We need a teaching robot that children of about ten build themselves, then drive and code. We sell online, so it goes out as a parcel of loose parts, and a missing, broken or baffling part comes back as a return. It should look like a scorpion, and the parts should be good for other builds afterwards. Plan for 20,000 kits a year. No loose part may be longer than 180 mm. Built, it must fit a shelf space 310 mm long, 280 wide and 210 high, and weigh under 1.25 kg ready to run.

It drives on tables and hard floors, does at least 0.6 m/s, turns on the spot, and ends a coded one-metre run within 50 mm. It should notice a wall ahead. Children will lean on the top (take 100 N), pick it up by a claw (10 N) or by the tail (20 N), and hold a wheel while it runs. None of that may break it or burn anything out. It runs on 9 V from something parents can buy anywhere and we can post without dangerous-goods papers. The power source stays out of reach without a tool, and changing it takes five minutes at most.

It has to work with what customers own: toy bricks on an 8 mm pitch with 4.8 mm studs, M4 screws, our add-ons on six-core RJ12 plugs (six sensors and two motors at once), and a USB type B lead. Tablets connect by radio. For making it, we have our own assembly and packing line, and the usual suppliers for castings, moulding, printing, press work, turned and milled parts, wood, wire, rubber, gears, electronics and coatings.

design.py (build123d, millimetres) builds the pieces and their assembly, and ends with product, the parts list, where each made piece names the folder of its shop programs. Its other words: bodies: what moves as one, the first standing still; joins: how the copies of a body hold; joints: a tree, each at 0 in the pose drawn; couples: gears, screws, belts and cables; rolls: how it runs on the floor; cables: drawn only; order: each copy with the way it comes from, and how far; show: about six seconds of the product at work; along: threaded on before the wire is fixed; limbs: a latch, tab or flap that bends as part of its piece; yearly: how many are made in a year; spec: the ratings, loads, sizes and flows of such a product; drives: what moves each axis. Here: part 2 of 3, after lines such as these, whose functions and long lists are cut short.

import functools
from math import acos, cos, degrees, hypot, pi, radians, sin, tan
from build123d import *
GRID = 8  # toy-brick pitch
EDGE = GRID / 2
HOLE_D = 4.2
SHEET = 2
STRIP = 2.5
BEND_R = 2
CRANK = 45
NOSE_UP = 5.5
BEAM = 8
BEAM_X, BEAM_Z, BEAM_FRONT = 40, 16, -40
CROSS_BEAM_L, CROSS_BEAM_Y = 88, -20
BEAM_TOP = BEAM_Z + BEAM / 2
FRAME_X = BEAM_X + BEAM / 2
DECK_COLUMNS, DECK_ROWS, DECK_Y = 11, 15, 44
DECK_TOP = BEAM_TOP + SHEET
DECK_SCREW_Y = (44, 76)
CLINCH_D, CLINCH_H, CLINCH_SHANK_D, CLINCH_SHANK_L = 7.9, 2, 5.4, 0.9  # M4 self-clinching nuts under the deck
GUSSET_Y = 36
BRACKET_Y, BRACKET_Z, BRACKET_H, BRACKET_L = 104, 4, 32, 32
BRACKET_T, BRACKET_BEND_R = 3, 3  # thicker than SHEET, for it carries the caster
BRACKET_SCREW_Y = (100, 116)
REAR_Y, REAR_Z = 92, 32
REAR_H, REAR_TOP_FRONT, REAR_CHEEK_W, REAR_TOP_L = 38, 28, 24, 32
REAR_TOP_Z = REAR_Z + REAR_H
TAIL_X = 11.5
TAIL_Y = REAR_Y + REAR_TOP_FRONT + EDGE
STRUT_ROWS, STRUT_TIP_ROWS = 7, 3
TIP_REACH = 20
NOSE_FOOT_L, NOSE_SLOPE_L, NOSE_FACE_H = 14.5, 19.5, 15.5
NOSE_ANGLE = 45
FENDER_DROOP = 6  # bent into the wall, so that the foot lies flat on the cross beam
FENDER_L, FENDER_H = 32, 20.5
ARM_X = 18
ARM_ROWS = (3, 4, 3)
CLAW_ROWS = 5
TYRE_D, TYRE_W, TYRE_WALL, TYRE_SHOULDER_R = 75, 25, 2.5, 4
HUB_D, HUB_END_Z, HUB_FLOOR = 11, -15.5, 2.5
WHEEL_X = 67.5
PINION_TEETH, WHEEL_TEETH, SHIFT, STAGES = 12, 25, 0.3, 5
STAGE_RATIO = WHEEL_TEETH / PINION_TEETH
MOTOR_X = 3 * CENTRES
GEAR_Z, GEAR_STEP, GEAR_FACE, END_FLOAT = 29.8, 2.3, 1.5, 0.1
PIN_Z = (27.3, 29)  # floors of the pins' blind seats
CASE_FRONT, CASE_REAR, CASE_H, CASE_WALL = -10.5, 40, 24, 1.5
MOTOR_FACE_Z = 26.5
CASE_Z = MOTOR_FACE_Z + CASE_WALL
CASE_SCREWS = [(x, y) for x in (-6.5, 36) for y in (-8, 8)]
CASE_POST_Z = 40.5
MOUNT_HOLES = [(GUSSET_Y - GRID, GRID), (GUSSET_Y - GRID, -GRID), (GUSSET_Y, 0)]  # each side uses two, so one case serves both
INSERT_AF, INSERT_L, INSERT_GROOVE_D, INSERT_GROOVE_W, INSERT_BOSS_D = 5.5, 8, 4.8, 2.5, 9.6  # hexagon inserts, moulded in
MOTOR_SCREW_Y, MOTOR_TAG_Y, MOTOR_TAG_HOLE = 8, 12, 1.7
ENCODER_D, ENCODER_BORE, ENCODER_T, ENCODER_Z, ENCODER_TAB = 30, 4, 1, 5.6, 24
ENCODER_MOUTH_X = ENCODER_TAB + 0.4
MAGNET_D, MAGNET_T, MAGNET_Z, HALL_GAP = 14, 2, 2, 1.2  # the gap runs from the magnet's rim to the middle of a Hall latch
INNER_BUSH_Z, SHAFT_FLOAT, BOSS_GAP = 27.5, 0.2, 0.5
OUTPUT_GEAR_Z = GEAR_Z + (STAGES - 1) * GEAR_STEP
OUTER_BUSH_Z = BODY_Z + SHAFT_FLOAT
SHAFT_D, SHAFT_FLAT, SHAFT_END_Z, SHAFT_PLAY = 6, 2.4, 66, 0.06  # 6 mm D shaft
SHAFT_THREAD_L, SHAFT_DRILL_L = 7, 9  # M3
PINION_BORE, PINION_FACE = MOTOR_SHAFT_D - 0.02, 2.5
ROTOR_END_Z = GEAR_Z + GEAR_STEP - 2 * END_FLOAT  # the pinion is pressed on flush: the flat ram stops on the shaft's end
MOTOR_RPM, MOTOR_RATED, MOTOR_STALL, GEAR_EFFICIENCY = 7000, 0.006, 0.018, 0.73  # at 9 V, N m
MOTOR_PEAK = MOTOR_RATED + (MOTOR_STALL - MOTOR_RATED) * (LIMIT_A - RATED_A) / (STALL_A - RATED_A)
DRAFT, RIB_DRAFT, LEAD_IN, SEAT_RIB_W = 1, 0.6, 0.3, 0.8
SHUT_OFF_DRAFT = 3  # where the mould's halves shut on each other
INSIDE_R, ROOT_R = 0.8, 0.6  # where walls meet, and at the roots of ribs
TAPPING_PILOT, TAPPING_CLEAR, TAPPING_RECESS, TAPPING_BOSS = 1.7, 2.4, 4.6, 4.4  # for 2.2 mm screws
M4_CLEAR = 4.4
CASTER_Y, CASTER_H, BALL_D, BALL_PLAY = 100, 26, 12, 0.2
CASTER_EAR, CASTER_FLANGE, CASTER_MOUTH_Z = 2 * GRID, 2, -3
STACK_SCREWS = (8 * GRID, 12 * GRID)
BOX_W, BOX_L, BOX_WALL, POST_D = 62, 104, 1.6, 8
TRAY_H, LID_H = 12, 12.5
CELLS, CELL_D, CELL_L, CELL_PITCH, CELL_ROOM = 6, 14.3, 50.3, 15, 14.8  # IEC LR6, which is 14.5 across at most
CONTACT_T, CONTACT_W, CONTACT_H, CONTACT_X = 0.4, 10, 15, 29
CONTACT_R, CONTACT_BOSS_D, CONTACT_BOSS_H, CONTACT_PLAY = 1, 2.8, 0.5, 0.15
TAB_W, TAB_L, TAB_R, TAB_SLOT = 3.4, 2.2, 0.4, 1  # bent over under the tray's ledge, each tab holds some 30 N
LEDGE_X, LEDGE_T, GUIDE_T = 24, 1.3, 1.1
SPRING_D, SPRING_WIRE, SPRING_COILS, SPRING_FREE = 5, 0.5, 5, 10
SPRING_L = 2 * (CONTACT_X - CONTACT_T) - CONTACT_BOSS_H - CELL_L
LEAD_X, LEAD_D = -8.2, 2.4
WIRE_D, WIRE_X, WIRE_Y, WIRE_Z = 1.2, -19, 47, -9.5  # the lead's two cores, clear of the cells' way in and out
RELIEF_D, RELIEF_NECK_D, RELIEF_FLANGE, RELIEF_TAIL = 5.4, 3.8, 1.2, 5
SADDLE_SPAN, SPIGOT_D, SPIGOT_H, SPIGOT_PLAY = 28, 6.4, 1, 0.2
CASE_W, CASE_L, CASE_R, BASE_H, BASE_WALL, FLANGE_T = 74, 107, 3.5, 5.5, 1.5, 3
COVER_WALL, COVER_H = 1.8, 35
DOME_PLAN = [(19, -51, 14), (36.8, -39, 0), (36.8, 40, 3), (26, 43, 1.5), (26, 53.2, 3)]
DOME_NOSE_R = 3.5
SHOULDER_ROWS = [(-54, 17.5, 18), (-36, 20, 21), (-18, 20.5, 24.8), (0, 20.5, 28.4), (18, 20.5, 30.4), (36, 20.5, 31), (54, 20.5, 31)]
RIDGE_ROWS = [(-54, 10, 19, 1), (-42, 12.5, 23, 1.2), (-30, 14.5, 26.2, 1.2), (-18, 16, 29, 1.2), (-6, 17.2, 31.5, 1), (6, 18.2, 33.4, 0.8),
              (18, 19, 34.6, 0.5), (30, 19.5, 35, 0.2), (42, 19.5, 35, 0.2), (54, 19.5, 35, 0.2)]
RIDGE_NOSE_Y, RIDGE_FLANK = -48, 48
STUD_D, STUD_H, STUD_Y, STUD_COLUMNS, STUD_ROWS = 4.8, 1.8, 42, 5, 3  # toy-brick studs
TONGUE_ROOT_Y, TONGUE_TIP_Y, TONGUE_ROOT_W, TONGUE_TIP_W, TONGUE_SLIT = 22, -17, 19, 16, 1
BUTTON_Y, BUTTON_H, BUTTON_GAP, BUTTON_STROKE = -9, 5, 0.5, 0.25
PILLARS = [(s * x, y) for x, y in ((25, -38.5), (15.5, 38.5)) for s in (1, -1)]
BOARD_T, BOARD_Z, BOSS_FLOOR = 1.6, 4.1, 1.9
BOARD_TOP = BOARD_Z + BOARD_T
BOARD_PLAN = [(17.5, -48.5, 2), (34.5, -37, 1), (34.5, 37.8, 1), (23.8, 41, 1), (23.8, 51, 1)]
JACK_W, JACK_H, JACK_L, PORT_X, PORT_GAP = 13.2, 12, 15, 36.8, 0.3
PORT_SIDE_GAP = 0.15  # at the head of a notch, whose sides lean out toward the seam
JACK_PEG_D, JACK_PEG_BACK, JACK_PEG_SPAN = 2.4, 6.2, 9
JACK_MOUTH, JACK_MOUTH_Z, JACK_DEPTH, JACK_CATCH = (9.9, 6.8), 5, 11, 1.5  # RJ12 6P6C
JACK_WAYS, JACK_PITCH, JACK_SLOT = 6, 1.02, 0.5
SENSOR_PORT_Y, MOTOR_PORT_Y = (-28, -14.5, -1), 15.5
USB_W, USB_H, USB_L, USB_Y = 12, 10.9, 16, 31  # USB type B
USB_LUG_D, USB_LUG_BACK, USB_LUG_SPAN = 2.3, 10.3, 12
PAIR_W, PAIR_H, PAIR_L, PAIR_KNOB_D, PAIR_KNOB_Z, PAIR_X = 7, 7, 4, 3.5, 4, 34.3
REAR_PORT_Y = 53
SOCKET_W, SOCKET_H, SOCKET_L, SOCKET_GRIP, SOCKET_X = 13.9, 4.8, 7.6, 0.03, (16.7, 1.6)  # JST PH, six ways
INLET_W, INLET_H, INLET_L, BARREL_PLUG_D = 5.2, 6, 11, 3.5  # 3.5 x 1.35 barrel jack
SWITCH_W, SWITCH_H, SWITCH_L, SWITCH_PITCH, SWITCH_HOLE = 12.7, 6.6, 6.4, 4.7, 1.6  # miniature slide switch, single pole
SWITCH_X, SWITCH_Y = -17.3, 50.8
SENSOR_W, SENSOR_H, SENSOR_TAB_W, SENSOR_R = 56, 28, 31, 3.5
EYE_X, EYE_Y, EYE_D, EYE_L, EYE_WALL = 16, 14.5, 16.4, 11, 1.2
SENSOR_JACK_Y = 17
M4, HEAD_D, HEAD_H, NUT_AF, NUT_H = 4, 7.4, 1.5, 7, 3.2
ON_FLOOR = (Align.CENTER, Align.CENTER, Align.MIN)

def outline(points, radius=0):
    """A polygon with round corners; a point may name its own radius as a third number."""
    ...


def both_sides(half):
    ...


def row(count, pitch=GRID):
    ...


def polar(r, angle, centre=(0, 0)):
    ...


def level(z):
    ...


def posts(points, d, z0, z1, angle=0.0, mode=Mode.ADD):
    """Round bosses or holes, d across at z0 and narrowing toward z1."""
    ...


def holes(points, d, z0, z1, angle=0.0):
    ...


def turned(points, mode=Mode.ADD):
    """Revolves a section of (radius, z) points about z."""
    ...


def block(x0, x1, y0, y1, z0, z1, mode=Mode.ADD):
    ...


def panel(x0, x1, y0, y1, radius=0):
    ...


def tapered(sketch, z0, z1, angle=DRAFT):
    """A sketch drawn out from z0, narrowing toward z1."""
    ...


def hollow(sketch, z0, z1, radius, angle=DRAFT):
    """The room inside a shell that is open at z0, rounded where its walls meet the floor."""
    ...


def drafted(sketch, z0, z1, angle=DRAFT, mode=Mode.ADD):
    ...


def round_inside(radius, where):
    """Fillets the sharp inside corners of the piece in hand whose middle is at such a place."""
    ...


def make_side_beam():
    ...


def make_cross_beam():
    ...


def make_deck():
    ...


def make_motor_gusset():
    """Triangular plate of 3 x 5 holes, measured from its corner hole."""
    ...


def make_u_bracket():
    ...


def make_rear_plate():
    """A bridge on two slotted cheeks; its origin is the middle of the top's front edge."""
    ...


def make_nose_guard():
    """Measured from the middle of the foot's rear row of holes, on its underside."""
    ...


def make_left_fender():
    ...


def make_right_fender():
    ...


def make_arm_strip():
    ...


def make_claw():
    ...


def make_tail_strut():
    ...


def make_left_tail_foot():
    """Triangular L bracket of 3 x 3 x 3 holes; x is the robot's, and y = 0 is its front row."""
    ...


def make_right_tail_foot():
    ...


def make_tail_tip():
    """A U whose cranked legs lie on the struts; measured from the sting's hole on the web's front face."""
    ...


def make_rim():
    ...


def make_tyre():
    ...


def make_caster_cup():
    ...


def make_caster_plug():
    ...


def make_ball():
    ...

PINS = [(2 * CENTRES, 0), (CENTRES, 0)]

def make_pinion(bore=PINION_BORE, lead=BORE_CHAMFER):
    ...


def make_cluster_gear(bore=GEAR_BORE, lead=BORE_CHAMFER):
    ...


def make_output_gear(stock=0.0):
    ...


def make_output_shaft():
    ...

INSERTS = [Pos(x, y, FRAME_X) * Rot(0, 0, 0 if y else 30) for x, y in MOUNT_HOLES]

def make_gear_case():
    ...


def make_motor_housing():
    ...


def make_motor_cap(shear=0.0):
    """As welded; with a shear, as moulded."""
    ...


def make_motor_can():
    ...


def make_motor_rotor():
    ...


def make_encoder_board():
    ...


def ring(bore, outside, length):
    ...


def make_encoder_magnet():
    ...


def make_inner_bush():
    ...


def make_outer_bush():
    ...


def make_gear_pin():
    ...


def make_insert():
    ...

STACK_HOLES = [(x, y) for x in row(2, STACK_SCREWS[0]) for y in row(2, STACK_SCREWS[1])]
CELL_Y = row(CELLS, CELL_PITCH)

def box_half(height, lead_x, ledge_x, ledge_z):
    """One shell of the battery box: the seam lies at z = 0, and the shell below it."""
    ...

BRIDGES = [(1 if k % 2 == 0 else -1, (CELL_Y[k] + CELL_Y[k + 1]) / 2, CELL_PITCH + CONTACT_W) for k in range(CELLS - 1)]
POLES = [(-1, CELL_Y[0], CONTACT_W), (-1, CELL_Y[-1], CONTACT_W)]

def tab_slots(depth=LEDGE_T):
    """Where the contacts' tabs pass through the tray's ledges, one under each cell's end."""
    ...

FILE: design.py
def make_battery_tray():
    face = CONTACT_X - CONTACT_T - CONTACT_PLAY
    guide = [(BOX_W / 2 - 1, 0), (face, 0), (face, -1.4), (face - GUIDE_T, -1.4), (face - GUIDE_T, GUIDE_T), (BOX_W / 2 - 1, GUIDE_T)]
    on_ledge = lambda p: LEDGE_X < abs(p.X) < BOX_W / 2 - 1 and abs(p.Y) < CELL_Y[-1] + CONTACT_W / 2 + 1.5 and p.Z > -CONTACT_H / 2 - 0.1
    in_slot = lambda p: any(side * p.X > face - 0.1 and abs(p.Y - y) < (w + GUIDE_T) / 2 for side, y, w in BRIDGES + POLES)
    with BuildPart() as pockets:  # one under each contact keeps its tabs clear of the deck
        for side, y, w in BRIDGES + POLES:
            hollow(panel(side * (LEDGE_X + LEDGE_T), side * (CONTACT_X + 0.3), y - w / 2 - 1, y + w / 2 + 1, INSIDE_R), -TRAY_H, -CONTACT_H / 2 - LEDGE_T, ROOT_R)
    with BuildPart() as guides:  # they hold both edges of each contact up to the seam
        for side, y, w in BRIDGES + POLES:
            for way in (1, -1):
                drafted(outline([(side * u, y + way * (w / 2 + CONTACT_PLAY + v)) for u, v in guide]), -CONTACT_H / 2, 0, RIB_DRAFT)
        # Ribs behind each pad take the spring's force to the wall
        rib = tapered(panel(-0.5, 0.5, -0.5, 0.5), -CONTACT_H / 2, 0, RIB_DRAFT)
        add([Pos(x, y + step) * rib for x in row(2, 2 * CONTACT_X + 1) for y in CELL_Y for step in row(2, SPRING_D)])
    with BuildPart() as tray:
        add(box_half(TRAY_H, LEAD_X, LEDGE_X, -CONTACT_H / 2))
        add(guides.part)
        # The guides' roots are round, but for the slots in which the contacts' square edges stand
        round_inside(ROOT_R, lambda p: on_ledge(p) and not in_slot(p))
        add([pockets.part, tab_slots(LEDGE_T + ROOT_R)], mode=Mode.SUBTRACT)
        posts(STACK_HOLES, SPIGOT_D, 0, SPIGOT_H, 5)
        holes(STACK_HOLES, M4_CLEAR + 0.2, SPIGOT_H, -TRAY_H, RIB_DRAFT)
    return tray.part


def make_battery_lid():
    with BuildPart() as lid:
        add(box_half(LID_H, -LEAD_X, CONTACT_X - 1.8, -CONTACT_H / 2 - 2 * CONTACT_PLAY))
        round_inside(ROOT_R, lambda p: abs(p.Y) < 1 and abs(p.Z + CONTACT_H / 2) < 1 and abs(p.X) > CONTACT_X)  # ledges to the wall
        holes(STACK_HOLES, M4_CLEAR + 0.2, 0, -LID_H, RIB_DRAFT)
        holes(STACK_HOLES, SPIGOT_D + SPIGOT_PLAY, 0, -SPIGOT_H)
    return lid.part


TAB_FLAT_L = LEDGE_T - TAB_R + pi / 2 * (TAB_R + CONTACT_T / 2) + TAB_L


def contact_outline(pads, tab_l):
    """Corners and their radii, with a tab below each pad."""
    x, y = (CONTACT_W + (pads - 1) * CELL_PITCH) / 2, CONTACT_H / 2
    tab = [(-TAB_W / 2, 0, CONTACT_T / 2), (-TAB_W / 2, tab_l, 0), (TAB_W / 2, tab_l, 0), (TAB_W / 2, 0, CONTACT_T / 2)]
    return [(-x, -y, CONTACT_R), *[(pad + u, -y - v, r) for pad in row(pads, CELL_PITCH) for u, v, r in tab],
            (x, -y, CONTACT_R), (x, y, CONTACT_R), (-x, y, CONTACT_R)]


def contact(pads, bent=True):
    """With its tabs bent over in the tray, or straight as it is stamped."""
    under, tip = -CONTACT_H / 2 - LEDGE_T, CONTACT_T + TAB_R + TAB_L
    hook = outline([(-CONTACT_H / 2, 0), (under - CONTACT_T, 0, TAB_R + CONTACT_T), (under - CONTACT_T, tip), (under, tip), (under, CONTACT_T, TAB_R), (-CONTACT_H / 2, CONTACT_T)])
    with BuildPart() as plate:
        extrude(outline(contact_outline(pads, LEDGE_T - TAB_R if bent else TAB_FLAT_L)), CONTACT_T, dir=(0, 0, 1))
        for x in row(pads, CELL_PITCH) if bent else ():
            extrude(Plane.YZ.offset(x) * hook, TAB_W / 2, both=True)
        with Locations(*[(x, 0, CONTACT_T) for x in row(pads, CELL_PITCH)]):
            Cone(CONTACT_BOSS_D / 2 + CONTACT_BOSS_H, CONTACT_BOSS_D / 2, CONTACT_BOSS_H, align=ON_FLOOR)
        with Locations(*[(x, 0, 0) for x in row(pads, CELL_PITCH)]):
            Cone(CONTACT_BOSS_D / 2 + CONTACT_BOSS_H, CONTACT_BOSS_D / 2, CONTACT_BOSS_H, align=ON_FLOOR, mode=Mode.SUBTRACT)
    return plate.part


def make_bridge_contact():
    return contact(2)


def make_end_contact():
    return contact(1)


def make_lead_relief():
    """Moulded on the supply lead; the box's two shells shut round its neck. z = 0 is the wall's outer face."""
    bore, neck, r, inside = LEAD_D / 2, RELIEF_NECK_D / 2, RELIEF_D / 2, -BOX_WALL - 0.2
    with BuildPart() as relief:
        turned([(bore, inside - RELIEF_FLANGE), (r, inside - RELIEF_FLANGE), (r, inside), (neck, inside), (neck, 0), (r, 0), (r, RELIEF_FLANGE),
                (bore + 0.4, RELIEF_TAIL), (bore, RELIEF_TAIL)])
    return relief.part


def make_cell_spring():
    return ring(SPRING_D - 2 * SPRING_WIRE, SPRING_D, SPRING_L)


def make_cell():
    r = CELL_D / 2
    with BuildPart() as cell:
        turned([(0, 0), (r, 0, 0.4), (r, CELL_L - 1.2, 0.4), (2.55, CELL_L - 1.2), (2.55, CELL_L), (0, CELL_L)])
    return cell.part


# ---------------------------------------------------------------- controller

def shoulder_section(y, side, foot, wall):
    rise = foot - side
    half = [(x, side + share * rise + crown - wall * hypot(1, slope * rise / 15, 0.15))
            for x, share, crown, slope in ((40, -0.27, -0.1, 1.4), (30, 0.54, 0.1, 1.05), (22, 1, 0, 0.65), (12, 1.2, 0.2, 0.1), (0, 1.22, 0.3, 0))]
    with BuildSketch() as section:
        with BuildLine():
            roof = Spline(*both_sides(half))
            Polyline(roof @ 0, (half[0][0], 0), (-half[0][0], 0), roof @ 1)
        make_face()
    return Plane.XZ.offset(-y) * section.sketch


def ridge_section(y, half, crown, camber, wall):
    top, half, depth = crown - wall * 1.03, half - wall * 0.45, 9
    foot = half + depth / tan(radians(RIDGE_FLANK))
    with BuildSketch() as section:
        with BuildLine():
            arc = ThreePointArc((half, top - camber), (0, top), (-half, top - camber))
            Polyline(arc @ 0, (foot, top - camber - depth), (-foot, top - camber - depth), arc @ 1)
        make_face()
        fillet(section.vertices().group_by(Axis.Y)[-1], 3)
    return Plane.XZ.offset(-y) * section.sketch


def dome_plan(wall):
    with BuildSketch() as plan:
        add(outline(both_sides(DOME_PLAN)))
        if wall:
            offset(amount=-wall, kind=Kind.INTERSECTION)
    return plan.sketch


@functools.cache
def dome(wall=0.0):
    """The cover's sculpted body; with a wall, the room inside it."""
    bottom = BASE_H - 1 if wall else BASE_H + 1
    with BuildPart() as plan:
        drafted(dome_plan(wall), bottom, COVER_H + 1)
    with BuildPart() as ridge:
        loft([ridge_section(*r, wall) for r in RIDGE_ROWS])
        drafted(outline(both_sides([(0, RIDGE_NOSE_Y - 4 + wall, 22 - wall), (22 - wall, RIDGE_NOSE_Y + 5 + wall, 8), (40, 0), (40, CASE_L)])), 14, COVER_H + 1, 8, Mode.INTERSECT)
        add(plan.part, mode=Mode.INTERSECT)
    with BuildPart() as body:
        loft([shoulder_section(*r, wall) for r in SHOULDER_ROWS])
        add(plan.part, mode=Mode.INTERSECT)
        roof = max(body.faces(), key=lambda f: f.center().Z + f.area)
        fillet([e for e in roof.edges() if e.center().Y < DOME_PLAN[1][1]], DOME_NOSE_R - wall)
        add(ridge.part)
    return body.part


def port_openings():
    """Notches in the cover's skirt, open toward the base."""
    side = lambda s, y0, y1, h: (s * (PORT_X - COVER_WALL - 1.5), s * (PORT_X + 2), y0 - PORT_SIDE_GAP, y1 + PORT_SIDE_GAP, h)
    rear = lambda x0, x1, h: (x0 - PORT_SIDE_GAP, x1 + PORT_SIDE_GAP, REAR_PORT_Y - COVER_WALL - 1.5, REAR_PORT_Y + 2, h)
    places = [side(s, a - JACK_W / 2, b + JACK_W / 2, JACK_H) for s in (1, -1) for a, b in (SENSOR_PORT_Y[::2], (MOTOR_PORT_Y,) * 2)]
    places += [side(1, USB_Y - USB_W / 2, USB_Y + USB_W / 2, USB_H), side(-1, USB_Y - PAIR_KNOB_D / 2 - 0.3, USB_Y + PAIR_KNOB_D / 2 + 0.3, PAIR_KNOB_Z + PAIR_KNOB_D / 2 + 0.3),
               rear(LEAD_X - INLET_W / 2, SOCKET_X[0] + SOCKET_W / 2, INLET_H), rear(SWITCH_X - 3.8, SWITCH_X + 3.8, SWITCH_H - 1)]
    return [tapered(panel(*place), BOARD_TOP + h + PORT_GAP, BASE_H - 1, -SHUT_OFF_DRAFT) for *place, h in places]


def tongue(grow):
    tip = TONGUE_TIP_W / 2 + grow
    return outline(both_sides([(tip, TONGUE_TIP_Y - grow, tip - 0.5), (TONGUE_ROOT_W / 2 + grow, TONGUE_ROOT_Y)]))


def make_controller_cover():
    with BuildPart() as fittings:
        for x, y in PILLARS:
            with Locations((x, y, BOARD_TOP)):
                Cone(TAPPING_BOSS / 2, TAPPING_BOSS / 2 + COVER_H * tan(radians(RIB_DRAFT)), COVER_H, align=ON_FLOOR)
        with Locations((0, BUTTON_Y, BOARD_TOP + BUTTON_H + BUTTON_GAP)):
            Cone(1.3, 1.6, COVER_H - BUTTON_H, align=ON_FLOOR)
    with BuildPart() as room:
        add(dome(COVER_WALL))
        add(fittings.part, mode=Mode.SUBTRACT)
    with BuildPart() as cover:
        drafted(panel(-CASE_W / 2, CASE_W / 2, -CASE_L / 2, CASE_L / 2, CASE_R), BASE_H, BASE_H + FLANGE_T)
        add(dome())
        posts([(x, STUD_Y + y) for x in row(STUD_COLUMNS) for y in row(STUD_ROWS)], STUD_D, COVER_H - 0.6, COVER_H + STUD_H)
        add(room.part, mode=Mode.SUBTRACT)
        add(port_openings(), mode=Mode.SUBTRACT)
        with BuildSketch(level(COVER_H + 1)):
            add(tongue(TONGUE_SLIT))
            add(tongue(0), mode=Mode.SUBTRACT)
        extrude(amount=-12, mode=Mode.SUBTRACT)
        posts(STACK_HOLES, SPIGOT_D, BASE_H, BASE_H - SPIGOT_H, 5)
        holes(STACK_HOLES, M4_CLEAR, BASE_H + FLANGE_T, BASE_H - SPIGOT_H)
        holes(PILLARS, TAPPING_PILOT + 0.15, BOARD_TOP, BOARD_TOP + 7.5)
    return cover.part


def make_controller_base():
    x, y = CASE_W / 2 - BASE_WALL, CASE_L / 2 - BASE_WALL
    post_x, post_y = STACK_SCREWS[0] / 2 - POST_D / 2, STACK_SCREWS[1] / 2 - POST_D / 2
    with BuildPart() as room:
        hollow(outline(both_sides([(post_x, -y), (post_x, -post_y, 2.4), (x, -post_y), (x, post_y), (post_x, post_y, 2.4), (post_x, y)]), 0.8), BASE_H, BASE_WALL, 0.6)
        posts(PILLARS, TAPPING_RECESS + 2.8, BASE_WALL, BOARD_Z, DRAFT, Mode.SUBTRACT)
        posts([(0, BUTTON_Y)], 2, BASE_WALL, BOARD_Z, DRAFT, Mode.SUBTRACT)  # props the board under the user button
    with BuildPart() as base:
        drafted(panel(-CASE_W / 2, CASE_W / 2, -CASE_L / 2, CASE_L / 2, CASE_R), BASE_H, 0)
        add(room.part, mode=Mode.SUBTRACT)
        holes(STACK_HOLES, SPIGOT_D + SPIGOT_PLAY, BASE_H, BASE_H - SPIGOT_H)
        holes(STACK_HOLES, M4_CLEAR + 0.1, BASE_H - SPIGOT_H, 0, RIB_DRAFT)
        holes(PILLARS, TAPPING_CLEAR, 0, BOARD_Z)
        holes(PILLARS, TAPPING_RECESS, 0, BOARD_Z - BOSS_FLOOR)
    return base.part


def make_controller_board():
    with BuildPart() as board:
        with BuildSketch():
            add(outline(both_sides(BOARD_PLAN)))
            with Locations(*PILLARS):
                Circle(TAPPING_CLEAR / 2, mode=Mode.SUBTRACT)
            with Locations(*[(x, y + peg) for x in row(2, 2 * (PORT_X - JACK_PEG_BACK)) for y in (*SENSOR_PORT_Y, MOTOR_PORT_Y) for peg in row(2, JACK_PEG_SPAN)]):
                Circle(JACK_PEG_D / 2, mode=Mode.SUBTRACT)
            with Locations(*[(PORT_X - USB_LUG_BACK, USB_Y + lug) for lug in row(2, USB_LUG_SPAN)]):
                Circle(USB_LUG_D / 2, mode=Mode.SUBTRACT)
            with Locations(*[(SWITCH_X + x, SWITCH_Y - SWITCH_L / 2) for x in row(3, SWITCH_PITCH)]):
                Circle(SWITCH_HOLE / 2, mode=Mode.SUBTRACT)
        extrude(amount=BOARD_T)
    return board.part


# Sockets stand on z = 0 with their mouth at y = 0, and open toward +y.

def make_jack():
    w, h = JACK_MOUTH
    with BuildPart() as jack:
        block(-JACK_W / 2, JACK_W / 2, -JACK_L, 0, 0, JACK_H)
        block(-w / 2, w / 2, -JACK_DEPTH, 0, JACK_MOUTH_Z - h / 2, JACK_MOUTH_Z + h / 2, Mode.SUBTRACT)
        block(-3.1, 3.1, -JACK_DEPTH, 0, JACK_MOUTH_Z, JACK_H - 2.2, Mode.SUBTRACT)
        block(-2, 2, -JACK_DEPTH, 0, JACK_MOUTH_Z, JACK_H - 1, Mode.SUBTRACT)
        block(-3.1, 3.1, -JACK_DEPTH, -JACK_CATCH, JACK_MOUTH_Z, JACK_H - 1, Mode.SUBTRACT)
        for x in row(JACK_WAYS, JACK_PITCH):
            block(x - JACK_SLOT / 2, x + JACK_SLOT / 2, -JACK_DEPTH, 0, JACK_SLOT, JACK_MOUTH_Z, Mode.SUBTRACT)
    return jack.part


def make_jack_plug():
    w, h = JACK_MOUTH
    with BuildPart() as plug:
        block(0.05 - w / 2, w / 2 - 0.05, -JACK_DEPTH, 3, JACK_MOUTH_Z - h / 2 + 0.05, JACK_MOUTH_Z + h / 2 - 0.05)
        latch = [(0.5 - JACK_DEPTH, JACK_H - 4), (3 - JACK_DEPTH, JACK_H - 4), (-JACK_CATCH - 0.05, JACK_H - 2.5), (-JACK_CATCH - 0.05, JACK_H - 1.8)]
        extrude(Plane.YZ * outline(latch), 3, both=True)
        block(-1.6, 1.6, -JACK_CATCH - 0.5, 4, JACK_H - 2.5, JACK_H - 1.9)
    return plug.part


def make_usb_socket():
    with BuildPart() as socket:
        block(-USB_W / 2, USB_W / 2, -USB_L, 0, 0, USB_H)
        with BuildSketch(Plane.XZ):
            add(outline(both_sides([(4.2, 1.6), (4.2, 7.8), (2.8, 9.4)])))
            with Locations((0, USB_H / 2)):
                Rectangle(5.6, 3.2, mode=Mode.SUBTRACT)
        extrude(amount=9, mode=Mode.SUBTRACT)
    return socket.part


def make_motor_socket():
    with BuildPart() as socket:
        block(-SOCKET_W / 2, SOCKET_W / 2, -SOCKET_L, 0, 0, SOCKET_H)
        block(0.5 - SOCKET_W / 2, SOCKET_W / 2 - 0.5, -4.8, 0, 0.5, SOCKET_H - 0.5, Mode.SUBTRACT)
        block(-4.5, 4.5, -4, 0, 1, SOCKET_H, Mode.SUBTRACT)
    return socket.part


def make_motor_plug():
    half = (SOCKET_W + SOCKET_GRIP) / 2 - 0.5  # the socket's walls spring round it
    with BuildPart() as plug:
        block(-half, half, -4.8, 0.2, 0.5, SOCKET_H - 0.5)
        block(-SOCKET_W / 2, SOCKET_W / 2, 0.2, 2, 0.2, SOCKET_H - 0.2)
        block(-4.4, 4.4, -3.9, 0.2, 1, SOCKET_H - 0.1)
    return plug.part


def make_power_inlet():
    with BuildPart() as inlet:
        block(-INLET_W / 2, INLET_W / 2, -INLET_L, 0, 0, INLET_H)
        with Locations((0, 0, INLET_H / 2)):
            Cylinder(BARREL_PLUG_D / 2, 18, rotation=(90, 0, 0), mode=Mode.SUBTRACT)
    return inlet.part


def make_power_plug():
    with BuildPart() as plug:
        turned([(0, -9), (BARREL_PLUG_D / 2, -9), (BARREL_PLUG_D / 2, 0.7), (2.6, 0.7), (2.6, 8), (1.8, 12), (0, 12)])
    return plug.part


def make_power_switch():
    with BuildPart() as switch:
        block(-SWITCH_W / 2, SWITCH_W / 2, -SWITCH_L, 0, 0, SWITCH_H)
        block(0, 3.5, 0, 5.5, 1.2, SWITCH_H - 1.2)
    return switch.part


def make_pairing_button():
    with BuildPart() as button:
        block(-PAIR_W / 2, PAIR_W / 2, -PAIR_L, 0, 0, PAIR_H)
        with Locations((0, 0, PAIR_KNOB_Z)):
            Cylinder(PAIR_KNOB_D / 2, 3, rotation=(-90, 0, 0), align=ON_FLOOR)
    return button.part


# ---------------------------------------------------------------- ultrasonic sensor

def make_sensor_board():
    with BuildPart() as board:
        with BuildSketch():
            add(outline(both_sides([(SENSOR_TAB_W / 2 - 3, -EDGE, 3), (SENSOR_TAB_W / 2, EDGE, 1.5), (SENSOR_W / 2, EDGE), (SENSOR_W / 2, EDGE + SENSOR_H)]), SENSOR_R))
            with Locations(*[(x, 0) for x in row(3)]):
                Circle(HOLE_D / 2, mode=Mode.SUBTRACT)
        extrude(amount=BOARD_T)
    return board.part


def make_transducer_can():
    r = EYE_D / 2
    with BuildPart() as can:
        turned([(r - 0.6, 0), (r, 0), (r, EYE_L, 0.6), (r - EYE_WALL, EYE_L), (r - EYE_WALL, EYE_L - 0.8), (r - 0.6, EYE_L - 0.8)])
    return can.part


def make_transducer_core():
    """The clear base that the lamps shine through, with the piezo disc and its cone."""
    r = EYE_D / 2 - 0.6
    with BuildPart() as core:
        turned([(0, 1.6), (r, 1.6), (r, EYE_L - 0.8), (r - 0.7, EYE_L - 0.8), (r - 0.7, 4), (4.6, 4), (4.6, 5.5), (1.2, 5.5), (3.6, 8), (3.2, 8), (0, 6.2)])
    return core.part


# ---------------------------------------------------------------- fasteners

def screw(d, length, head_d, head_h, pointed=False):
    tip = [(0.2, -length), (d / 2, 0.8 * d - length)] if pointed else [(0.39 * d, -length), (d / 2, 0.12 * d - length)]
    with BuildPart() as part:
        turned([(0, -length), *tip, (d / 2, 0), (head_d / 2, 0), (head_d / 2, head_h, 0.55 * head_h), (0, head_h)])
        for plane in (Plane.XZ, Plane.YZ):
            extrude(plane * outline(both_sides([(0.15 * d, head_h - 0.5 * d), (0.52 * d, head_h)])), 0.11 * d, both=True, mode=Mode.SUBTRACT)
    return part.part


def make_kit_screw(length):
    return screw(M4, length, HEAD_D, HEAD_H)


def make_wheel_screw():
    return screw(3, 8, 5.6, 2.4)


def make_motor_screw():
    return screw(2, 4, 4, 1.6)


def make_tapping_screw():
    return screw(2.2, 9.5, 4.2, 1.8, pointed=True)


def make_nut():
    corner = NUT_AF / 2 / cos(pi / 6)
    with BuildPart() as nut:
        with BuildSketch():
            RegularPolygon(corner, 6)
        extrude(amount=NUT_H)
        turned([(2, 0), (NUT_AF / 2 - 0.1, 0), (corner + 0.1, 0.45), (corner + 0.1, NUT_H - 0.45), (NUT_AF / 2 - 0.1, NUT_H), (2, NUT_H)], Mode.INTERSECT)
    return nut.part


def make_clinch_nut():
    with BuildPart() as nut:
        posts([(0, 0)], CLINCH_D, 0, CLINCH_H)
        posts([(0, 0)], CLINCH_SHANK_D, 0, -CLINCH_SHANK_L)
        Hole(M4 / 2)
    return nut.part


# ---------------------------------------------------------------- where the pieces go

SIDES = (1, -1)
HAND = {1: "left", -1: "right"}
UP, DOWN, REARWARD, FORWARD = (0, 0, 1), (0, 0, -1), (0, 1, 0), (0, -1, 0)


def facing(origin, z_dir, x_dir=REARWARD):
    return Plane(origin, x_dir=x_dir, z_dir=z_dir).location


def sideways(side, x, y, z):
    """A place on the chassis whose z points out to that side."""
    return CHASSIS * facing((side * x, y, z), (side, 0, 0))


def upright(side, x, t, y, z):
    """The place of a flat piece, t thick, that lies outside x on that side."""
    return CHASSIS * facing((x if side > 0 else -x - t, y, z), (1, 0, 0))


CHASSIS = Pos(0, 0, TYRE_D / 2) * Rot(-NOSE_UP, 0, 0)
DRIVE = {s: sideways(s, 0, 0, 0) for s in SIDES}
OUTPUT = {s: DRIVE[s] * Rot(0, 0, s * 360 / WHEEL_TEETH) for s in SIDES}
ENCODER = {s: DRIVE[s] * Pos(MOTOR_X, 0, ENCODER_Z) * Rot(180, 0, 0) for s in SIDES}
MOTOR_SOCKET = {s: DRIVE[s] * Pos(MOTOR_X + ENCODER_MOUTH_X, 0, ENCODER_Z) * Rot(0, 0, -90) for s in SIDES}
CLUSTERS = [Pos(*PINS[k % 2], GEAR_Z + k * GEAR_STEP) * Rot(0, 0, 180 * (k == 2)) for k in range(STAGES - 1)]
CASTER = CHASSIS * Pos(0, CASTER_Y, BRACKET_Z - CASTER_H)

# Each fender's foot lies flat on the cross beam, and the rear screw clamps foot and both beams solid. The front screw keeps the fender from turning or lifting:
# it is run down in the side beam's thread until its head meets the foot, and its nut locks it against the beam, so its bare shank carries no preload.
FENDER_Y = BEAM_FRONT + EDGE
FOOT_Z = BEAM_TOP + BEAM
FENDER = {s: CHASSIS * Pos(s * BEAM_X, FENDER_Y, FOOT_Z) for s in SIDES}
DROOPED = {s: FENDER[s] * Rot(FENDER_DROOP, 0, 0) for s in SIDES}
ARM_Z = FENDER_H - SHEET
ARM = {s: DROOPED[s] * facing((s * ARM_X, GRID, ARM_Z - STRIP * (s < 0)), (0, 0, -s)) for s in SIDES}
WRIST = polar((ARM_ROWS[1] + 1) * GRID, -CRANK, (ARM_X + ARM_ROWS[0] * GRID, GRID))
CLAW = {s: DROOPED[s] * Pos(s * (WRIST[0] - EDGE), WRIST[1] - CLAW_ROWS * GRID, ARM_Z) * Rot(0, 0, 180) for s in SIDES}

NOSE_Z = BEAM_TOP - SHEET
NOSE_FACE = polar(NOSE_SLOPE_L, 180 - NOSE_ANGLE, (CROSS_BEAM_Y + EDGE - NOSE_FOOT_L - SHEET - BEND_R, NOSE_Z + SHEET + BEND_R))
SENSOR = CHASSIS * facing((0, NOSE_FACE[0], NOSE_FACE[1] + NOSE_FACE_H - EDGE), FORWARD, (1, 0, 0))
SENSOR_JACK = SENSOR * Pos(0, SENSOR_JACK_Y - JACK_H / 2, -JACK_L) * Rot(-90, 0, 0)
EYES = [SENSOR * Pos(s * EYE_X, EYE_Y, BOARD_T) for s in SIDES]

STRUT_Z = REAR_TOP_Z + GRID
KNEE = (TAIL_Y + GRID, STRUT_Z + STRUT_ROWS * GRID)
TIP_CORNER = polar((STRUT_TIP_ROWS + 1) * GRID, 90 + CRANK, KNEE)
TIP = CHASSIS * facing((0, TIP_CORNER[0] - TIP_REACH, TIP_CORNER[1] - GRID), REARWARD, (-1, 0, 0))
TIP_SCREWS = [polar(GRID, 180 + CRANK, polar(GRID, 90 + CRANK, KNEE)), polar(STRUT_TIP_ROWS * GRID, 90 + CRANK, KNEE)]

BOX = CHASSIS * Pos(0, DECK_Y, DECK_TOP + TRAY_H)
CELL = [BOX * facing(((-1) ** k * (CONTACT_T - CONTACT_X), y, 0), ((-1) ** k, 0, 0)) for k, y in enumerate(CELL_Y)]
RELIEF = BOX * Pos(LEAD_X, BOX_L / 2) * Rot(-90, 0, 0)
LEAD_END = (LEAD_X, BOX_L / 2 - BOX_WALL - 0.2 - RELIEF_FLANGE, 0)
CONTROL = BOX * Pos(0, 0, LID_H)
INLET = CONTROL * Pos(LEAD_X, REAR_PORT_Y, BOARD_TOP)
DRIVE_SOCKET = {s: CONTROL * Pos(x, REAR_PORT_Y, BOARD_TOP) for s, x in zip(SIDES, SOCKET_X)}


def port(side, y, x=PORT_X):
    return CONTROL * Pos(side * x, y, BOARD_TOP) * Rot(0, 0, -90 * side)


def contact_place(side, y, _):
    return BOX * facing((side * CONTACT_X, y, 0), (-side, 0, 0), (0, -side, 0))


def through(place, grip):
    """A screw's place, and that of its nut."""
    return place, place * Pos(0, 0, -grip - NUT_H)


FLATS_ON_X = Rot(0, 0, 90)
# Bolted joints: the screws' length, and for each screw its place and its nut's
BOLTS = {
    "deck": (15, [through(CHASSIS * Pos(s * BEAM_X, y, DECK_TOP), SHEET + BEAM) for s in SIDES for y in DECK_SCREW_Y]),
    "stack": (42, [(CONTROL * Pos(x, y, BASE_H + FLANGE_T), None) for x, y in STACK_HOLES]),
    **{f"{HAND[s]} gusset": (15, [through(sideways(s, FRAME_X + SHEET, GUSSET_Y - k * GRID, BEAM_Z), SHEET + BEAM) for k in (0, 2)]) for s in SIDES},
    **{f"{HAND[s]} motor": (9, [(sideways(s, FRAME_X + SHEET, *p), None) for p in MOUNT_HOLES[::2]]) for s in SIDES},
    "caster": (15, [through(CASTER * Pos(s * CASTER_EAR, 0, CASTER_H + BRACKET_T) * FLATS_ON_X, BRACKET_T + 2 * CASTER_FLANGE) for s in SIDES]),
    **{f"{HAND[s]} bracket": (15, [through(sideways(s, FRAME_X + BRACKET_T, y, BEAM_Z), BRACKET_T + BEAM) for y in BRACKET_SCREW_Y]) for s in SIDES},
    **{f"{HAND[s]} cheek": (15, [through(sideways(s, FRAME_X + BRACKET_T, y, REAR_Z), BRACKET_T + SHEET) for y in BRACKET_SCREW_Y]) for s in SIDES},
    **{f"{name} feet": (9, [through(CHASSIS * Pos(s * k * GRID, TAIL_Y, REAR_TOP_Z + SHEET) * FLATS_ON_X, 2 * SHEET) for s in SIDES]) for name, k in (("outer", 4), ("inner", 3))},
    **{f"{HAND[s]} strut": (9, [through(sideways(s, TAIL_X + STRIP, TAIL_Y, STRUT_Z + k * GRID), STRIP + SHEET) for k in rows]) for s, rows in ((1, (0, 2)), (-1, (1, 2)))},
    **{f"{HAND[s]} tip": (9, [through(sideways(s, TAIL_X + STRIP, *p), STRIP + SHEET) for p in TIP_SCREWS]) for s in SIDES},
    "sting": (30, [through(TIP * Pos(0, 0, SHEET), SHEET)]),
    "nose": (15, [through(CHASSIS * Pos(s * GRID, CROSS_BEAM_Y, BEAM_TOP + BEAM), BEAM + SHEET) for s in SIDES]),
    "sensor": (9, [through(SENSOR * Pos(s * GRID, 0, BOARD_T), BOARD_T + SHEET) for s in SIDES]),
    **{f"{HAND[s]} fender": (30, [through(CHASSIS * Pos(s * BEAM_X, y, FOOT_Z + SHEET), SHEET + 2 * BEAM) for y in (FENDER_Y, CROSS_BEAM_Y)]) for s in SIDES},
    **{f"{HAND[s]} arm": (9, [through(DROOPED[s] * Pos(s * (ARM_X + k * GRID), k * GRID, FENDER_H), SHEET + STRIP) for k in (0, 1)]) for s in SIDES},
    **{f"{HAND[s]} claw": (9, [through(CLAW[s] * Pos(x, -k * GRID, STRIP), 2 * STRIP) for x, k in ((-EDGE, 4), (EDGE, 2))]) for s in SIDES},
}
SCREW_LENGTHS = (9, 15, 30, 42)
SCREWS = {n: [(joint, place) for joint, (length, bolts) in BOLTS.items() if length == n for place, _ in bolts] for n in SCREW_LENGTHS}
NUTS = [(joint, place) for joint, (_, bolts) in BOLTS.items() for _, place in bolts if place]


def placed(piece, places):
    return [place * piece for place in places]


def in_drives(piece, *places):
    return placed(piece, [DRIVE[s] * place for s in SIDES for place in places or [Pos()]])


if __name__ == "__main__":
    jack, tapping_screw, motor_socket = make_jack(), make_tapping_screw(), make_motor_socket()
    assembly = Compound(children=[
        *placed(make_side_beam(), [CHASSIS * Pos(s * BEAM_X, BEAM_FRONT, BEAM_Z) * Rot(0, 0, 90) for s in SIDES]),  # Side beam
        CHASSIS * Pos(-CROSS_BEAM_L / 2, CROSS_BEAM_Y, BEAM_Z + BEAM) * make_cross_beam(),  # Cross beam-1
        CHASSIS * Pos(0, DECK_Y, BEAM_TOP) * make_deck(),  # Deck-1
        *placed(make_clinch_nut(), [CHASSIS * Pos(x, DECK_Y + y, BEAM_TOP) * Rot(180, 0, 0) for x, y in STACK_HOLES]),  # Clinch nut
        *placed(make_motor_gusset(), [upright(s, FRAME_X, SHEET, GUSSET_Y, BEAM_Z) for s in SIDES]),  # Motor gusset
        CHASSIS * Pos(0, BRACKET_Y, BRACKET_Z) * make_u_bracket(),  # U bracket-1
        CHASSIS * Pos(0, REAR_Y + REAR_TOP_FRONT, REAR_TOP_Z) * make_rear_plate(),  # Rear plate-1
        CHASSIS * Pos(0, CROSS_BEAM_Y, NOSE_Z) * make_nose_guard(),  # Nose guard-1
        FENDER[1] * make_left_fender(),  # Left fender-1
        FENDER[-1] * make_right_fender(),  # Right fender-1
        *placed(make_arm_strip(), ARM.values()),  # Arm strip
        *placed(make_claw(), CLAW.values()),  # Claw
        CHASSIS * Pos(0, TAIL_Y, REAR_TOP_Z) * make_left_tail_foot(),  # Left tail foot-1
        CHASSIS * Pos(0, TAIL_Y, REAR_TOP_Z) * make_right_tail_foot(),  # Right tail foot-1
        *placed(make_tail_strut(), [upright(s, TAIL_X, STRIP, KNEE[0], STRUT_Z) for s in SIDES]),  # Tail strut
        TIP * make_tail_tip(),  # Tail tip-1
        *placed(make_rim(), [OUTPUT[s] * Pos(0, 0, WHEEL_X) for s in SIDES]),  # Rim
        *placed(make_tyre(), [OUTPUT[s] * Pos(0, 0, WHEEL_X) for s in SIDES]),  # Tyre
        *placed(make_wheel_screw(), [OUTPUT[s] * Pos(0, 0, SHAFT_END_Z + HUB_FLOOR) for s in SIDES]),  # Wheel screw
        CASTER * make_caster_cup(),  # Caster cup-1
        CASTER * make_caster_plug(),  # Caster plug-1
        CASTER * make_ball(),  # Caster ball-1
        *in_drives(make_gear_case()),  # Gear case
        *in_drives(make_motor_housing()),  # Motor housing
        *in_drives(make_motor_cap(), Pos(MOTOR_X, 0)),  # Motor cap
        *in_drives(make_motor_can(), Pos(MOTOR_X, 0)),  # Motor can
        *in_drives(make_motor_rotor(), Pos(MOTOR_X, 0)),  # Motor rotor
        *in_drives(make_motor_screw(), *[Pos(MOTOR_X, y, CASE_Z) for y in row(2, 2 * MOTOR_SCREW_Y)]),  # Motor screw
        *in_drives(make_pinion(), Pos(MOTOR_X, 0, ROTOR_END_Z - PINION_FACE)),  # Pinion
        *in_drives(make_cluster_gear(), *CLUSTERS),  # Cluster gear
        *in_drives(make_gear_pin(), *[Pos(*p, z) for p, z in zip(PINS, PIN_Z)]),  # Gear pin
        *placed(make_output_gear(), [OUTPUT[s] * Pos(0, 0, OUTPUT_GEAR_Z) for s in SIDES]),  # Output gear
        *placed(make_output_shaft(), OUTPUT.values()),  # Output shaft
        *in_drives(make_inner_bush(), Pos(0, 0, INNER_BUSH_Z)),  # Inner bush
        *in_drives(make_outer_bush(), Pos(0, 0, OUTER_BUSH_Z)),  # Outer bush
        *in_drives(make_insert(), *INSERTS),  # Insert
        *in_drives(tapping_screw, *[Pos(*p, CASE_POST_Z + CASE_WALL) for p in CASE_SCREWS]),  # Gear case screw
        *placed(make_encoder_board(), ENCODER.values()),  # Encoder board
        *in_drives(make_encoder_magnet(), Pos(MOTOR_X, 0, MAGNET_Z)),  # Encoder magnet
        *placed(motor_socket, [*MOTOR_SOCKET.values(), *DRIVE_SOCKET.values()]),  # Motor socket
        *placed(make_motor_plug(), [*MOTOR_SOCKET.values(), *DRIVE_SOCKET.values()]),  # Motor plug
        BOX * make_battery_tray(),  # Battery tray-1
        BOX * Rot(0, 180, 0) * make_battery_lid(),  # Battery lid-1
        *placed(make_bridge_contact(), [contact_place(*c) for c in BRIDGES]),  # Bridge contact
        *placed(make_end_contact(), [contact_place(*c) for c in POLES]),  # End contact
        RELIEF * make_lead_relief(),  # Lead relief-1
        *placed(make_cell_spring(), CELL),  # Cell spring
        *placed(make_cell(), [place * Pos(0, 0, SPRING_L) for place in CELL]),  # Cell
        CONTROL * make_controller_base(),  # Controller base-1
        CONTROL * make_controller_cover(),  # Controller cover-1
        CONTROL * Pos(0, 0, BOARD_Z) * make_controller_board(),  # Controller board-1
        *placed(tapping_screw, [CONTROL * Pos(*p, BOARD_Z - BOSS_FLOOR) * Rot(180, 0, 0) for p in PILLARS]),  # Controller screw
        *placed(jack, [port(s, y) for s in SIDES for y in SENSOR_PORT_Y]),  # Sensor port
        *placed(jack, [port(s, MOTOR_PORT_Y) for s in SIDES]),  # Motor port
        port(1, USB_Y) * make_usb_socket(),  # USB socket-1
        port(-1, USB_Y, PAIR_X) * make_pairing_button(),  # Pairing button-1
        CONTROL * Pos(SWITCH_X, SWITCH_Y, BOARD_TOP) * make_power_switch(),  # Power switch-1
        INLET * make_power_inlet(),  # Power inlet-1
        INLET * Pos(0, 0, INLET_H / 2) * Rot(-90, 0, 0) * make_power_plug(),  # Power plug-1
        SENSOR * make_sensor_board(),  # Sensor board-1
        *placed(make_transducer_can(), EYES),  # Transducer can
        *placed(make_transducer_core(), EYES),  # Transducer core
        SENSOR_JACK * jack,  # Sensor jack-1
        *placed(make_jack_plug(), [SENSOR_JACK, port(1, SENSOR_PORT_Y[1])]),  # Sensor plug
        *placed(make_kit_screw(9), [place for _, place in SCREWS[9]]),  # Screw M4x9
        *placed(make_kit_screw(15), [place for _, place in SCREWS[15]]),  # Screw M4x15
        *placed(make_kit_screw(30), [place for _, place in SCREWS[30]]),  # Screw M4x30
        *placed(make_kit_screw(42), [place for _, place in SCREWS[42]]),  # Screw M4x42
        *placed(make_nut(), [place for _, place in NUTS]),  # Nut
    ])


# ---------------------------------------------------------------- the product

def at(place, *point):
    return list((place * Pos(*point)).position)


def way(place, *direction):
    return list(((place * Pos(*direction)).position - place.position).normalized())


def copies(name, count, start=0):
    return [f"{name}-{start + k + 1}" for k in range(count)]


def of_side(side, name, count=1):
    """The copies of a piece that belong to one side."""
    return copies(name, count, SIDES.index(side) * count)


def put(names, place=CHASSIS, direction=UP, travel=40):
    return {"put": [names] if isinstance(names, str) else names, "from": way(place, *direction), "travel": travel}


def group(name, steps, *how):
    return [{"group": name, "steps": steps}, put("@" + name, *how)]


def bolt(*joints):
    """The steps that put in the screws of these joints and run their nuts on."""
    steps = []
    for joint in joints:
        length, bolts = BOLTS[joint]
        steps.append(put([f"Screw M4x{length}-{k + 1}" for k, (j, _) in enumerate(SCREWS[length]) if j == joint], bolts[0][0], UP, length + 2))
        if nuts := [f"Nut-{k + 1}" for k, (j, _) in enumerate(NUTS) if j == joint]:
            tail = length + NUT_H - (bolts[0][0].position - bolts[0][1].position).length
            steps.append(put(nuts, bolts[0][0], DOWN, round(tail + 2, 1)))
    return steps


def gearmotor_steps(s):
    one, drive = functools.partial(of_side, s), DRIVE[s]
    return [
        put(one("Motor housing"), drive), put(one("Inner bush") + one("Gear pin", 2), drive, UP, 20),
        put(one("Motor can") + one("Motor rotor"), drive, DOWN), put(one("Motor screw", 2), drive, UP, 20), put(one("Pinion"), drive, UP, 20),
        *group(f"{HAND[s]} encoder", [put(one("Encoder board"), drive), put(one("Motor socket"), drive, UP, 10)], drive, DOWN, 20),
        put(one("Encoder magnet"), drive, DOWN, 10), put(one("Motor cap"), drive, DOWN, 10),
        *[put(gear, drive, UP, 20) for gear in one("Cluster gear", STAGES - 1)],
        *group(f"{HAND[s]} output", [put(one("Output shaft"), drive), put(one("Output gear"), drive, DOWN, 20)], drive, UP, 20),
        *group(f"{HAND[s]} gear case", [put(one("Insert", 3), drive), put(one("Gear case"), drive), put(one("Outer bush"), drive, DOWN, 25)], drive),
        put(one("Gear case screw", 4), drive, UP, 15)]


def battery_steps():
    steps = [put("Battery tray-1")]
    for plate in CONTACTS:
        sprung = [put(spring, CELL[k], UP, 10) for k, (spring, seat) in enumerate(SPRING_SEATS) if seat == plate]
        steps += group(plate.lower(), [put(plate), *sprung], CHASSIS, UP, 20) if sprung else [put(plate, travel=20)]
    return [*steps, put("Lead relief-1", travel=20), put(copies("Cell", CELLS), travel=20), put("Battery lid-1", travel=20)]


def arm_steps(s):
    return [put(f"{HAND[s].title()} fender-1"), put(of_side(s, "Arm strip"), DROOPED[s], (s, 0, 0)), *bolt(f"{HAND[s]} arm"),
            put(of_side(s, "Claw"), DROOPED[s]), *bolt(f"{HAND[s]} claw")]


def made(name, material, finish, **more):
    return {name: {"folder": name.lower().replace(" ", "_"), "material": material, "finish": finish, **more}}


def bought(name, what, finish, grams, **more):
    return {name: {"bought": what, "finish": finish, "grams": grams, **more}}


def thread(male, d, pitch, z0, z1, y=0, x=0):
    return {"male": male, "d": d, "pitch": pitch, "from": [x, y, z0], "to": [x, y, z1]}


def lead(d, *points):
    return {"d": d, "finish": "black rubber", "through": [["frame", at(place, *p), way(place, *heading)] for place, p, heading in points]}


def motor_lead(s):
    x, mouth = SOCKET_X[SIDES.index(s)], (0, 2, SOCKET_H / 2)
    return lead(3, (MOTOR_SOCKET[s], mouth, REARWARD), (CHASSIS, (s * 7, 85, 11), (0, 1, 0.25)), (CHASSIS, (s * 7 + 2, 108, 17), (0.1, 1, 0.5)),
                (CHASSIS, (x, 120, 38), UP), (DRIVE_SOCKET[s], mouth, FORWARD))


def pole_wire(colour, *points):
    return {**lead(WIRE_D, *[(BOX, p, heading) for p, heading in points]), "finish": colour}


def minus_wire():
    """It lies on the tray's floor between ledge and saddle, under the cells, and rises behind the last one."""
    x, y = CONTACT_T - CONTACT_X, CELL_Y[0]
    return pole_wire("black rubber", ((x, y, -5), (1, 0.3, 0)), ((WIRE_X - 3.5, y + 5.5, -7), (0.6, 0.7, -0.35)),
                     *[((WIRE_X, cell_y, WIRE_Z), REARWARD) for cell_y in CELL_Y[1:]], ((-SADDLE_SPAN / 2, WIRE_Y, -6), (0.6, 0.3, 0.7)), (LEAD_END, (0.5, 0.6, 0.6)))


def plus_wire():
    """It goes round the end of the last cell and along the rear wall."""
    x, y = CONTACT_T - CONTACT_X, CELL_Y[-1]
    return pole_wire("red plastic", ((x, y + 3.5, 4), (0.3, 1, 0)), ((x + 0.6, y + 7, 4), (0.2, 1, -0.2)), ((-LEDGE_X, WIRE_Y + 1, 3), (1, 0, -0.1)),
                     ((-SADDLE_SPAN / 2, WIRE_Y, 1), (1, 0, -0.15)), (LEAD_END, (1, 0.8, -0.1)))


SHEET_ALLOY, STRIP_ALLOY, BEAM_ALLOY = "aluminium 5052-H32", "aluminium 6061-T6", "aluminium 6063-T6"
GEAR_STEEL, GEARBOX_PLASTIC = "alloy steel 42CrMo4", "PBT-GF30"
GREEN, SILVER = "#62cf45 anodised aluminium", "#b4b4b8 anodised aluminium"
BLACK, SMOKED, NICKEL = "#1d1e20 plastic", "#2a1a10 clear plastic", "nickel"
MOTOR = "DC motor, size 520, 9 V 7000 rpm, 2 A at stall, with rear shaft"
TRANSDUCER = "ultrasonic transducer 40 kHz, 16 mm, with clear base"
CONTACTS = copies("Bridge contact", CELLS - 1) + copies("End contact", 2)
SPRING_SEATS = list(zip(copies("Cell spring", CELLS), ["End contact-1", *copies("Bridge contact", CELLS - 1)]))
BOARD_PARTS = [*copies("Sensor port", 6), *copies("Motor port", 2), "USB socket-1", "Pairing button-1", "Power inlet-1", *copies("Motor socket", 2, 2), "Power switch-1"]
RATIO = STAGE_RATIO ** STAGES
WHEEL_AXIS = [1, 0, 0]
# The train of one side, from the wheel back to the rotor: each body, its gear, and the place of its axis
TRAIN = {s: [(f"{HAND[s]} wheel", of_side(s, "Output gear")[0], 0),
             *[(f"{HAND[s]} gear {k + 1}", of_side(s, "Cluster gear", STAGES - 1)[k], PINS[k % 2][0]) for k in reversed(range(STAGES - 1))],
             (f"{HAND[s]} rotor", of_side(s, "Pinion")[0], MOTOR_X)] for s in SIDES}
ALSO_TURNING = {"wheel": ("Output shaft", "Rim", "Tyre", "Wheel screw"), "rotor": ("Motor rotor", "Encoder magnet")}

product = {
    "name": "Robot kit, scorpion build",
    "yearly": 20000,
    "pieces": {
        **made("Side beam", BEAM_ALLOY, SILVER, threads=[thread(False, M4, 0.7, BEAM / 2, -BEAM / 2, x=EDGE)]), **made("Cross beam", BEAM_ALLOY, SILVER),
        **{k: v for name in ("Deck", "Motor gusset", "U bracket", "Left tail foot", "Right tail foot") for k, v in made(name, SHEET_ALLOY, SILVER).items()},
        **{k: v for name in ("Rear plate", "Nose guard", "Left fender", "Right fender", "Tail tip") for k, v in made(name, SHEET_ALLOY, GREEN).items()},
        **made("Arm strip", STRIP_ALLOY, SILVER), **made("Tail strut", STRIP_ALLOY, SILVER), **made("Claw", STRIP_ALLOY, GREEN),
        **made("Rim", "ABS", "#68686e plastic"), **made("Tyre", "rubber NR", "black rubber"),
        **made("Caster cup", "acetal (POM)", "#d8d6d0 plastic"), **made("Caster plug", "acetal (POM)", "#d8d6d0 plastic"),
        **made("Gear case", GEARBOX_PLASTIC, BLACK), **made("Motor housing", GEARBOX_PLASTIC, BLACK), **made("Motor cap", GEARBOX_PLASTIC, BLACK),
        **made("Pinion", GEAR_STEEL, "steel"), **made("Cluster gear", GEAR_STEEL, "steel"), **made("Output gear", GEAR_STEEL, "steel"),
        **made("Output shaft", "stainless steel 303", "stainless steel", threads=[thread(False, 3, 0.5, SHAFT_END_Z, SHAFT_END_Z - SHAFT_THREAD_L)]),
        **made("Battery tray", "ABS", "#2d2e31 plastic"), **made("Battery lid", "ABS", "#2d2e31 plastic"),
        **made("Bridge contact", "steel DC01", NICKEL, set=True), **made("End contact", "steel DC01", NICKEL, set=True), **made("Cell spring", "spring steel", NICKEL),
        **made("Controller base", "PC", "#382d28 plastic"), **made("Controller cover", "PC", SMOKED),
        **made("Controller board", "FR4", "black paint"), **made("Sensor board", "FR4", "black paint"), **made("Encoder board", "FR4", "green paint"),
        **bought("Motor can", MOTOR, "zinc steel", 42, threads=[thread(False, 2, 0.4, MOTOR_FACE_Z, MOTOR_FACE_Z - 3, y) for y in row(2, 2 * MOTOR_SCREW_Y)]),
        **bought("Motor rotor", MOTOR, "copper", 18),
        **bought("Encoder magnet", "moulded NdFeB encoder magnet 14 x 2 on a plastic hub, 22 poles round its rim", "#303030 plastic", 1.4),
        **bought("Inner bush", "sintered bronze bush 3 x 6 x 3", "bronze", 0.4, material="sintered bronze"),
        **bought("Outer bush", "sintered bronze bush 6 x 9 x 4", "bronze", 0.9, material="sintered bronze"),
        **bought("Sensor port", "RJ12 jack 6P6C, side entry", BLACK, 2.5), **bought("Motor port", "RJ12 jack 6P6C, side entry, orange", "#f2571e plastic", 2.5),
        **bought("Sensor jack", "RJ12 jack 6P6C, top entry, surface mount", BLACK, 2.5), **bought("Sensor plug", "RJ12 plug 6P6C on a flat lead", "clear", 1),
        **bought("USB socket", "USB type B socket", NICKEL, 3.5), **bought("Pairing button", "tactile switch 6 mm, angled, 12 V 50 mA", BLACK, 0.6),
        **bought("Power switch", "slide switch, angled, 28 V 6 A", BLACK, 1.5), **bought("Power inlet", "barrel jack 3.5 x 1.35, 24 V 4 A", BLACK, 0.8),
        **bought("Power plug", "barrel plug 3.5 x 1.35 on a two-core lead, 4 A", BLACK, 2), **bought("Lead relief", "strain relief, moulded on the lead", BLACK, 0.1),
        **bought("Motor socket", "JST PH socket S6B-PH-K, 2 A", "white plastic", 0.5), **bought("Motor plug", "JST PH plug PHR-6 on a six-core lead, 2 A", "white plastic", 0.4),
        **bought("Transducer can", TRANSDUCER, "aluminium", 1), **bought("Transducer core", TRANSDUCER, "#2f6fff plastic", 1.2),
        **{f"Screw M4x{n}": {"bought": f"wafer-head screw M4x{n}, cross recess", "finish": NICKEL, "material": "steel", "threads": [thread(True, 4, 0.7, 0, -n)]} for n in SCREW_LENGTHS},
        # Wheel and motor screws carry a locking patch, which their standards' names leave out
        "Nut": {"bought": "ISO4032 M4", "finish": NICKEL}, "Wheel screw": {"bought": "ISO7045 M3x8"}, "Motor screw": {"bought": "ISO7045 M2x4"},
        "Gear case screw": {"bought": "TAPPING 2.2x9.5", "finish": "blackened steel"}, "Controller screw": {"bought": "TAPPING 2.2x9.5"},
        **bought("Gear pin", "hardened dowel pin ISO 8734, 2 x 14", "steel", 0.35, material="hardened steel"),
        **bought("Insert", "hexagon insert M4 x 8 with a groove, for moulding in", "brass", 0.8, material="brass", threads=[thread(False, M4, 0.7, 0, -INSERT_L)]),
        "Clinch nut": {"bought": "CLINCH M4"}, "Caster ball": {"bought": "BALL 12"}, "Cell": {"bought": "CELL AA", "grams": 23},
    },
    "bodies": {
        "frame": [],
        **{body: [gear, *[of_side(s, name)[0] for name in ALSO_TURNING.get(body.split()[1], ())]] for s in SIDES for body, gear, _ in TRAIN[s]},
        "caster": ["Caster ball-1"],
    },
    "joins": [
        # The tyre is stretched over the rim's lip and grips its well
        # The cap is welded on ultrasonically at a shear joint, and a gearmotor is replaced whole
        *[[of_side(s, a)[0], of_side(s, b)[0], how] for s in SIDES for a, b, how in (
            ("Pinion", "Motor rotor", "press"), ("Encoder magnet", "Motor rotor", "press"), ("Output gear", "Output shaft", "press"),
            ("Inner bush", "Motor housing", "press"), ("Outer bush", "Gear case", "press"), ("Motor cap", "Motor housing", "weld"),
            ("Encoder board", "Motor can", "solder"), ("Motor socket", "Encoder board", "solder"), ("Tyre", "Rim", "snap"))],
        *[[pin, of_side(s, "Motor housing")[0], "press"] for s in SIDES for pin in of_side(s, "Gear pin", 2)],
        *[[of_side(s, "Gear case")[0], insert, "overmould"] for s in SIDES for insert in of_side(s, "Insert", 3)],
        *[[nut, "Deck-1", "press"] for nut in copies("Clinch nut", 4)],
        *[[plate, "Battery tray-1", "stake"] for plate in CONTACTS],
        *[[spring, seat, "solder"] for spring, seat in SPRING_SEATS],
        *[[part, "Controller board-1", "solder"] for part in BOARD_PARTS],
        *[[part, "Sensor board-1", "solder"] for part in (*copies("Transducer can", 2), "Sensor jack-1")],
        # Motor and supply plugs are held by their sockets' springs and pull out by hand
        *[[f"Motor plug-{k + 1}", f"Motor socket-{k + 1}", "press"] for k in range(4)],
        ["Power plug-1", "Power inlet-1", "press"], ["Sensor plug-1", "Sensor jack-1", "snap"], ["Sensor plug-2", "Sensor port-2", "snap"],
    ],
    "joints": [
        *[{"name": body, "type": "hinge", "on": "frame", "moves": body, "at": at(DRIVE[s], x, 0, OUTPUT_GEAR_Z), "axis": WHEEL_AXIS} for s in SIDES for body, _, x in TRAIN[s]],
        {"name": "caster", "type": "hinge", "on": "frame", "moves": "caster", "at": at(CASTER, 0, 0, 0), "axis": WHEEL_AXIS},
    ],
    "couples": [{"follows": b[0], "drive": a[0], "ratio": -STAGE_RATIO, "between": [b[1], a[1]]} for s in SIDES for a, b in zip(TRAIN[s], TRAIN[s][1:])],
    "drives": [{"joint": f"{HAND[s]} wheel", "by": of_side(s, "Motor can") + of_side(s, "Motor rotor"), "rated": round(MOTOR_RATED * RATIO * GEAR_EFFICIENCY, 2),
                "peak": round(MOTOR_PEAK * RATIO * GEAR_EFFICIENCY, 2), "speed": round(6 * MOTOR_RPM / RATIO), "brake": False} for s in SIDES],
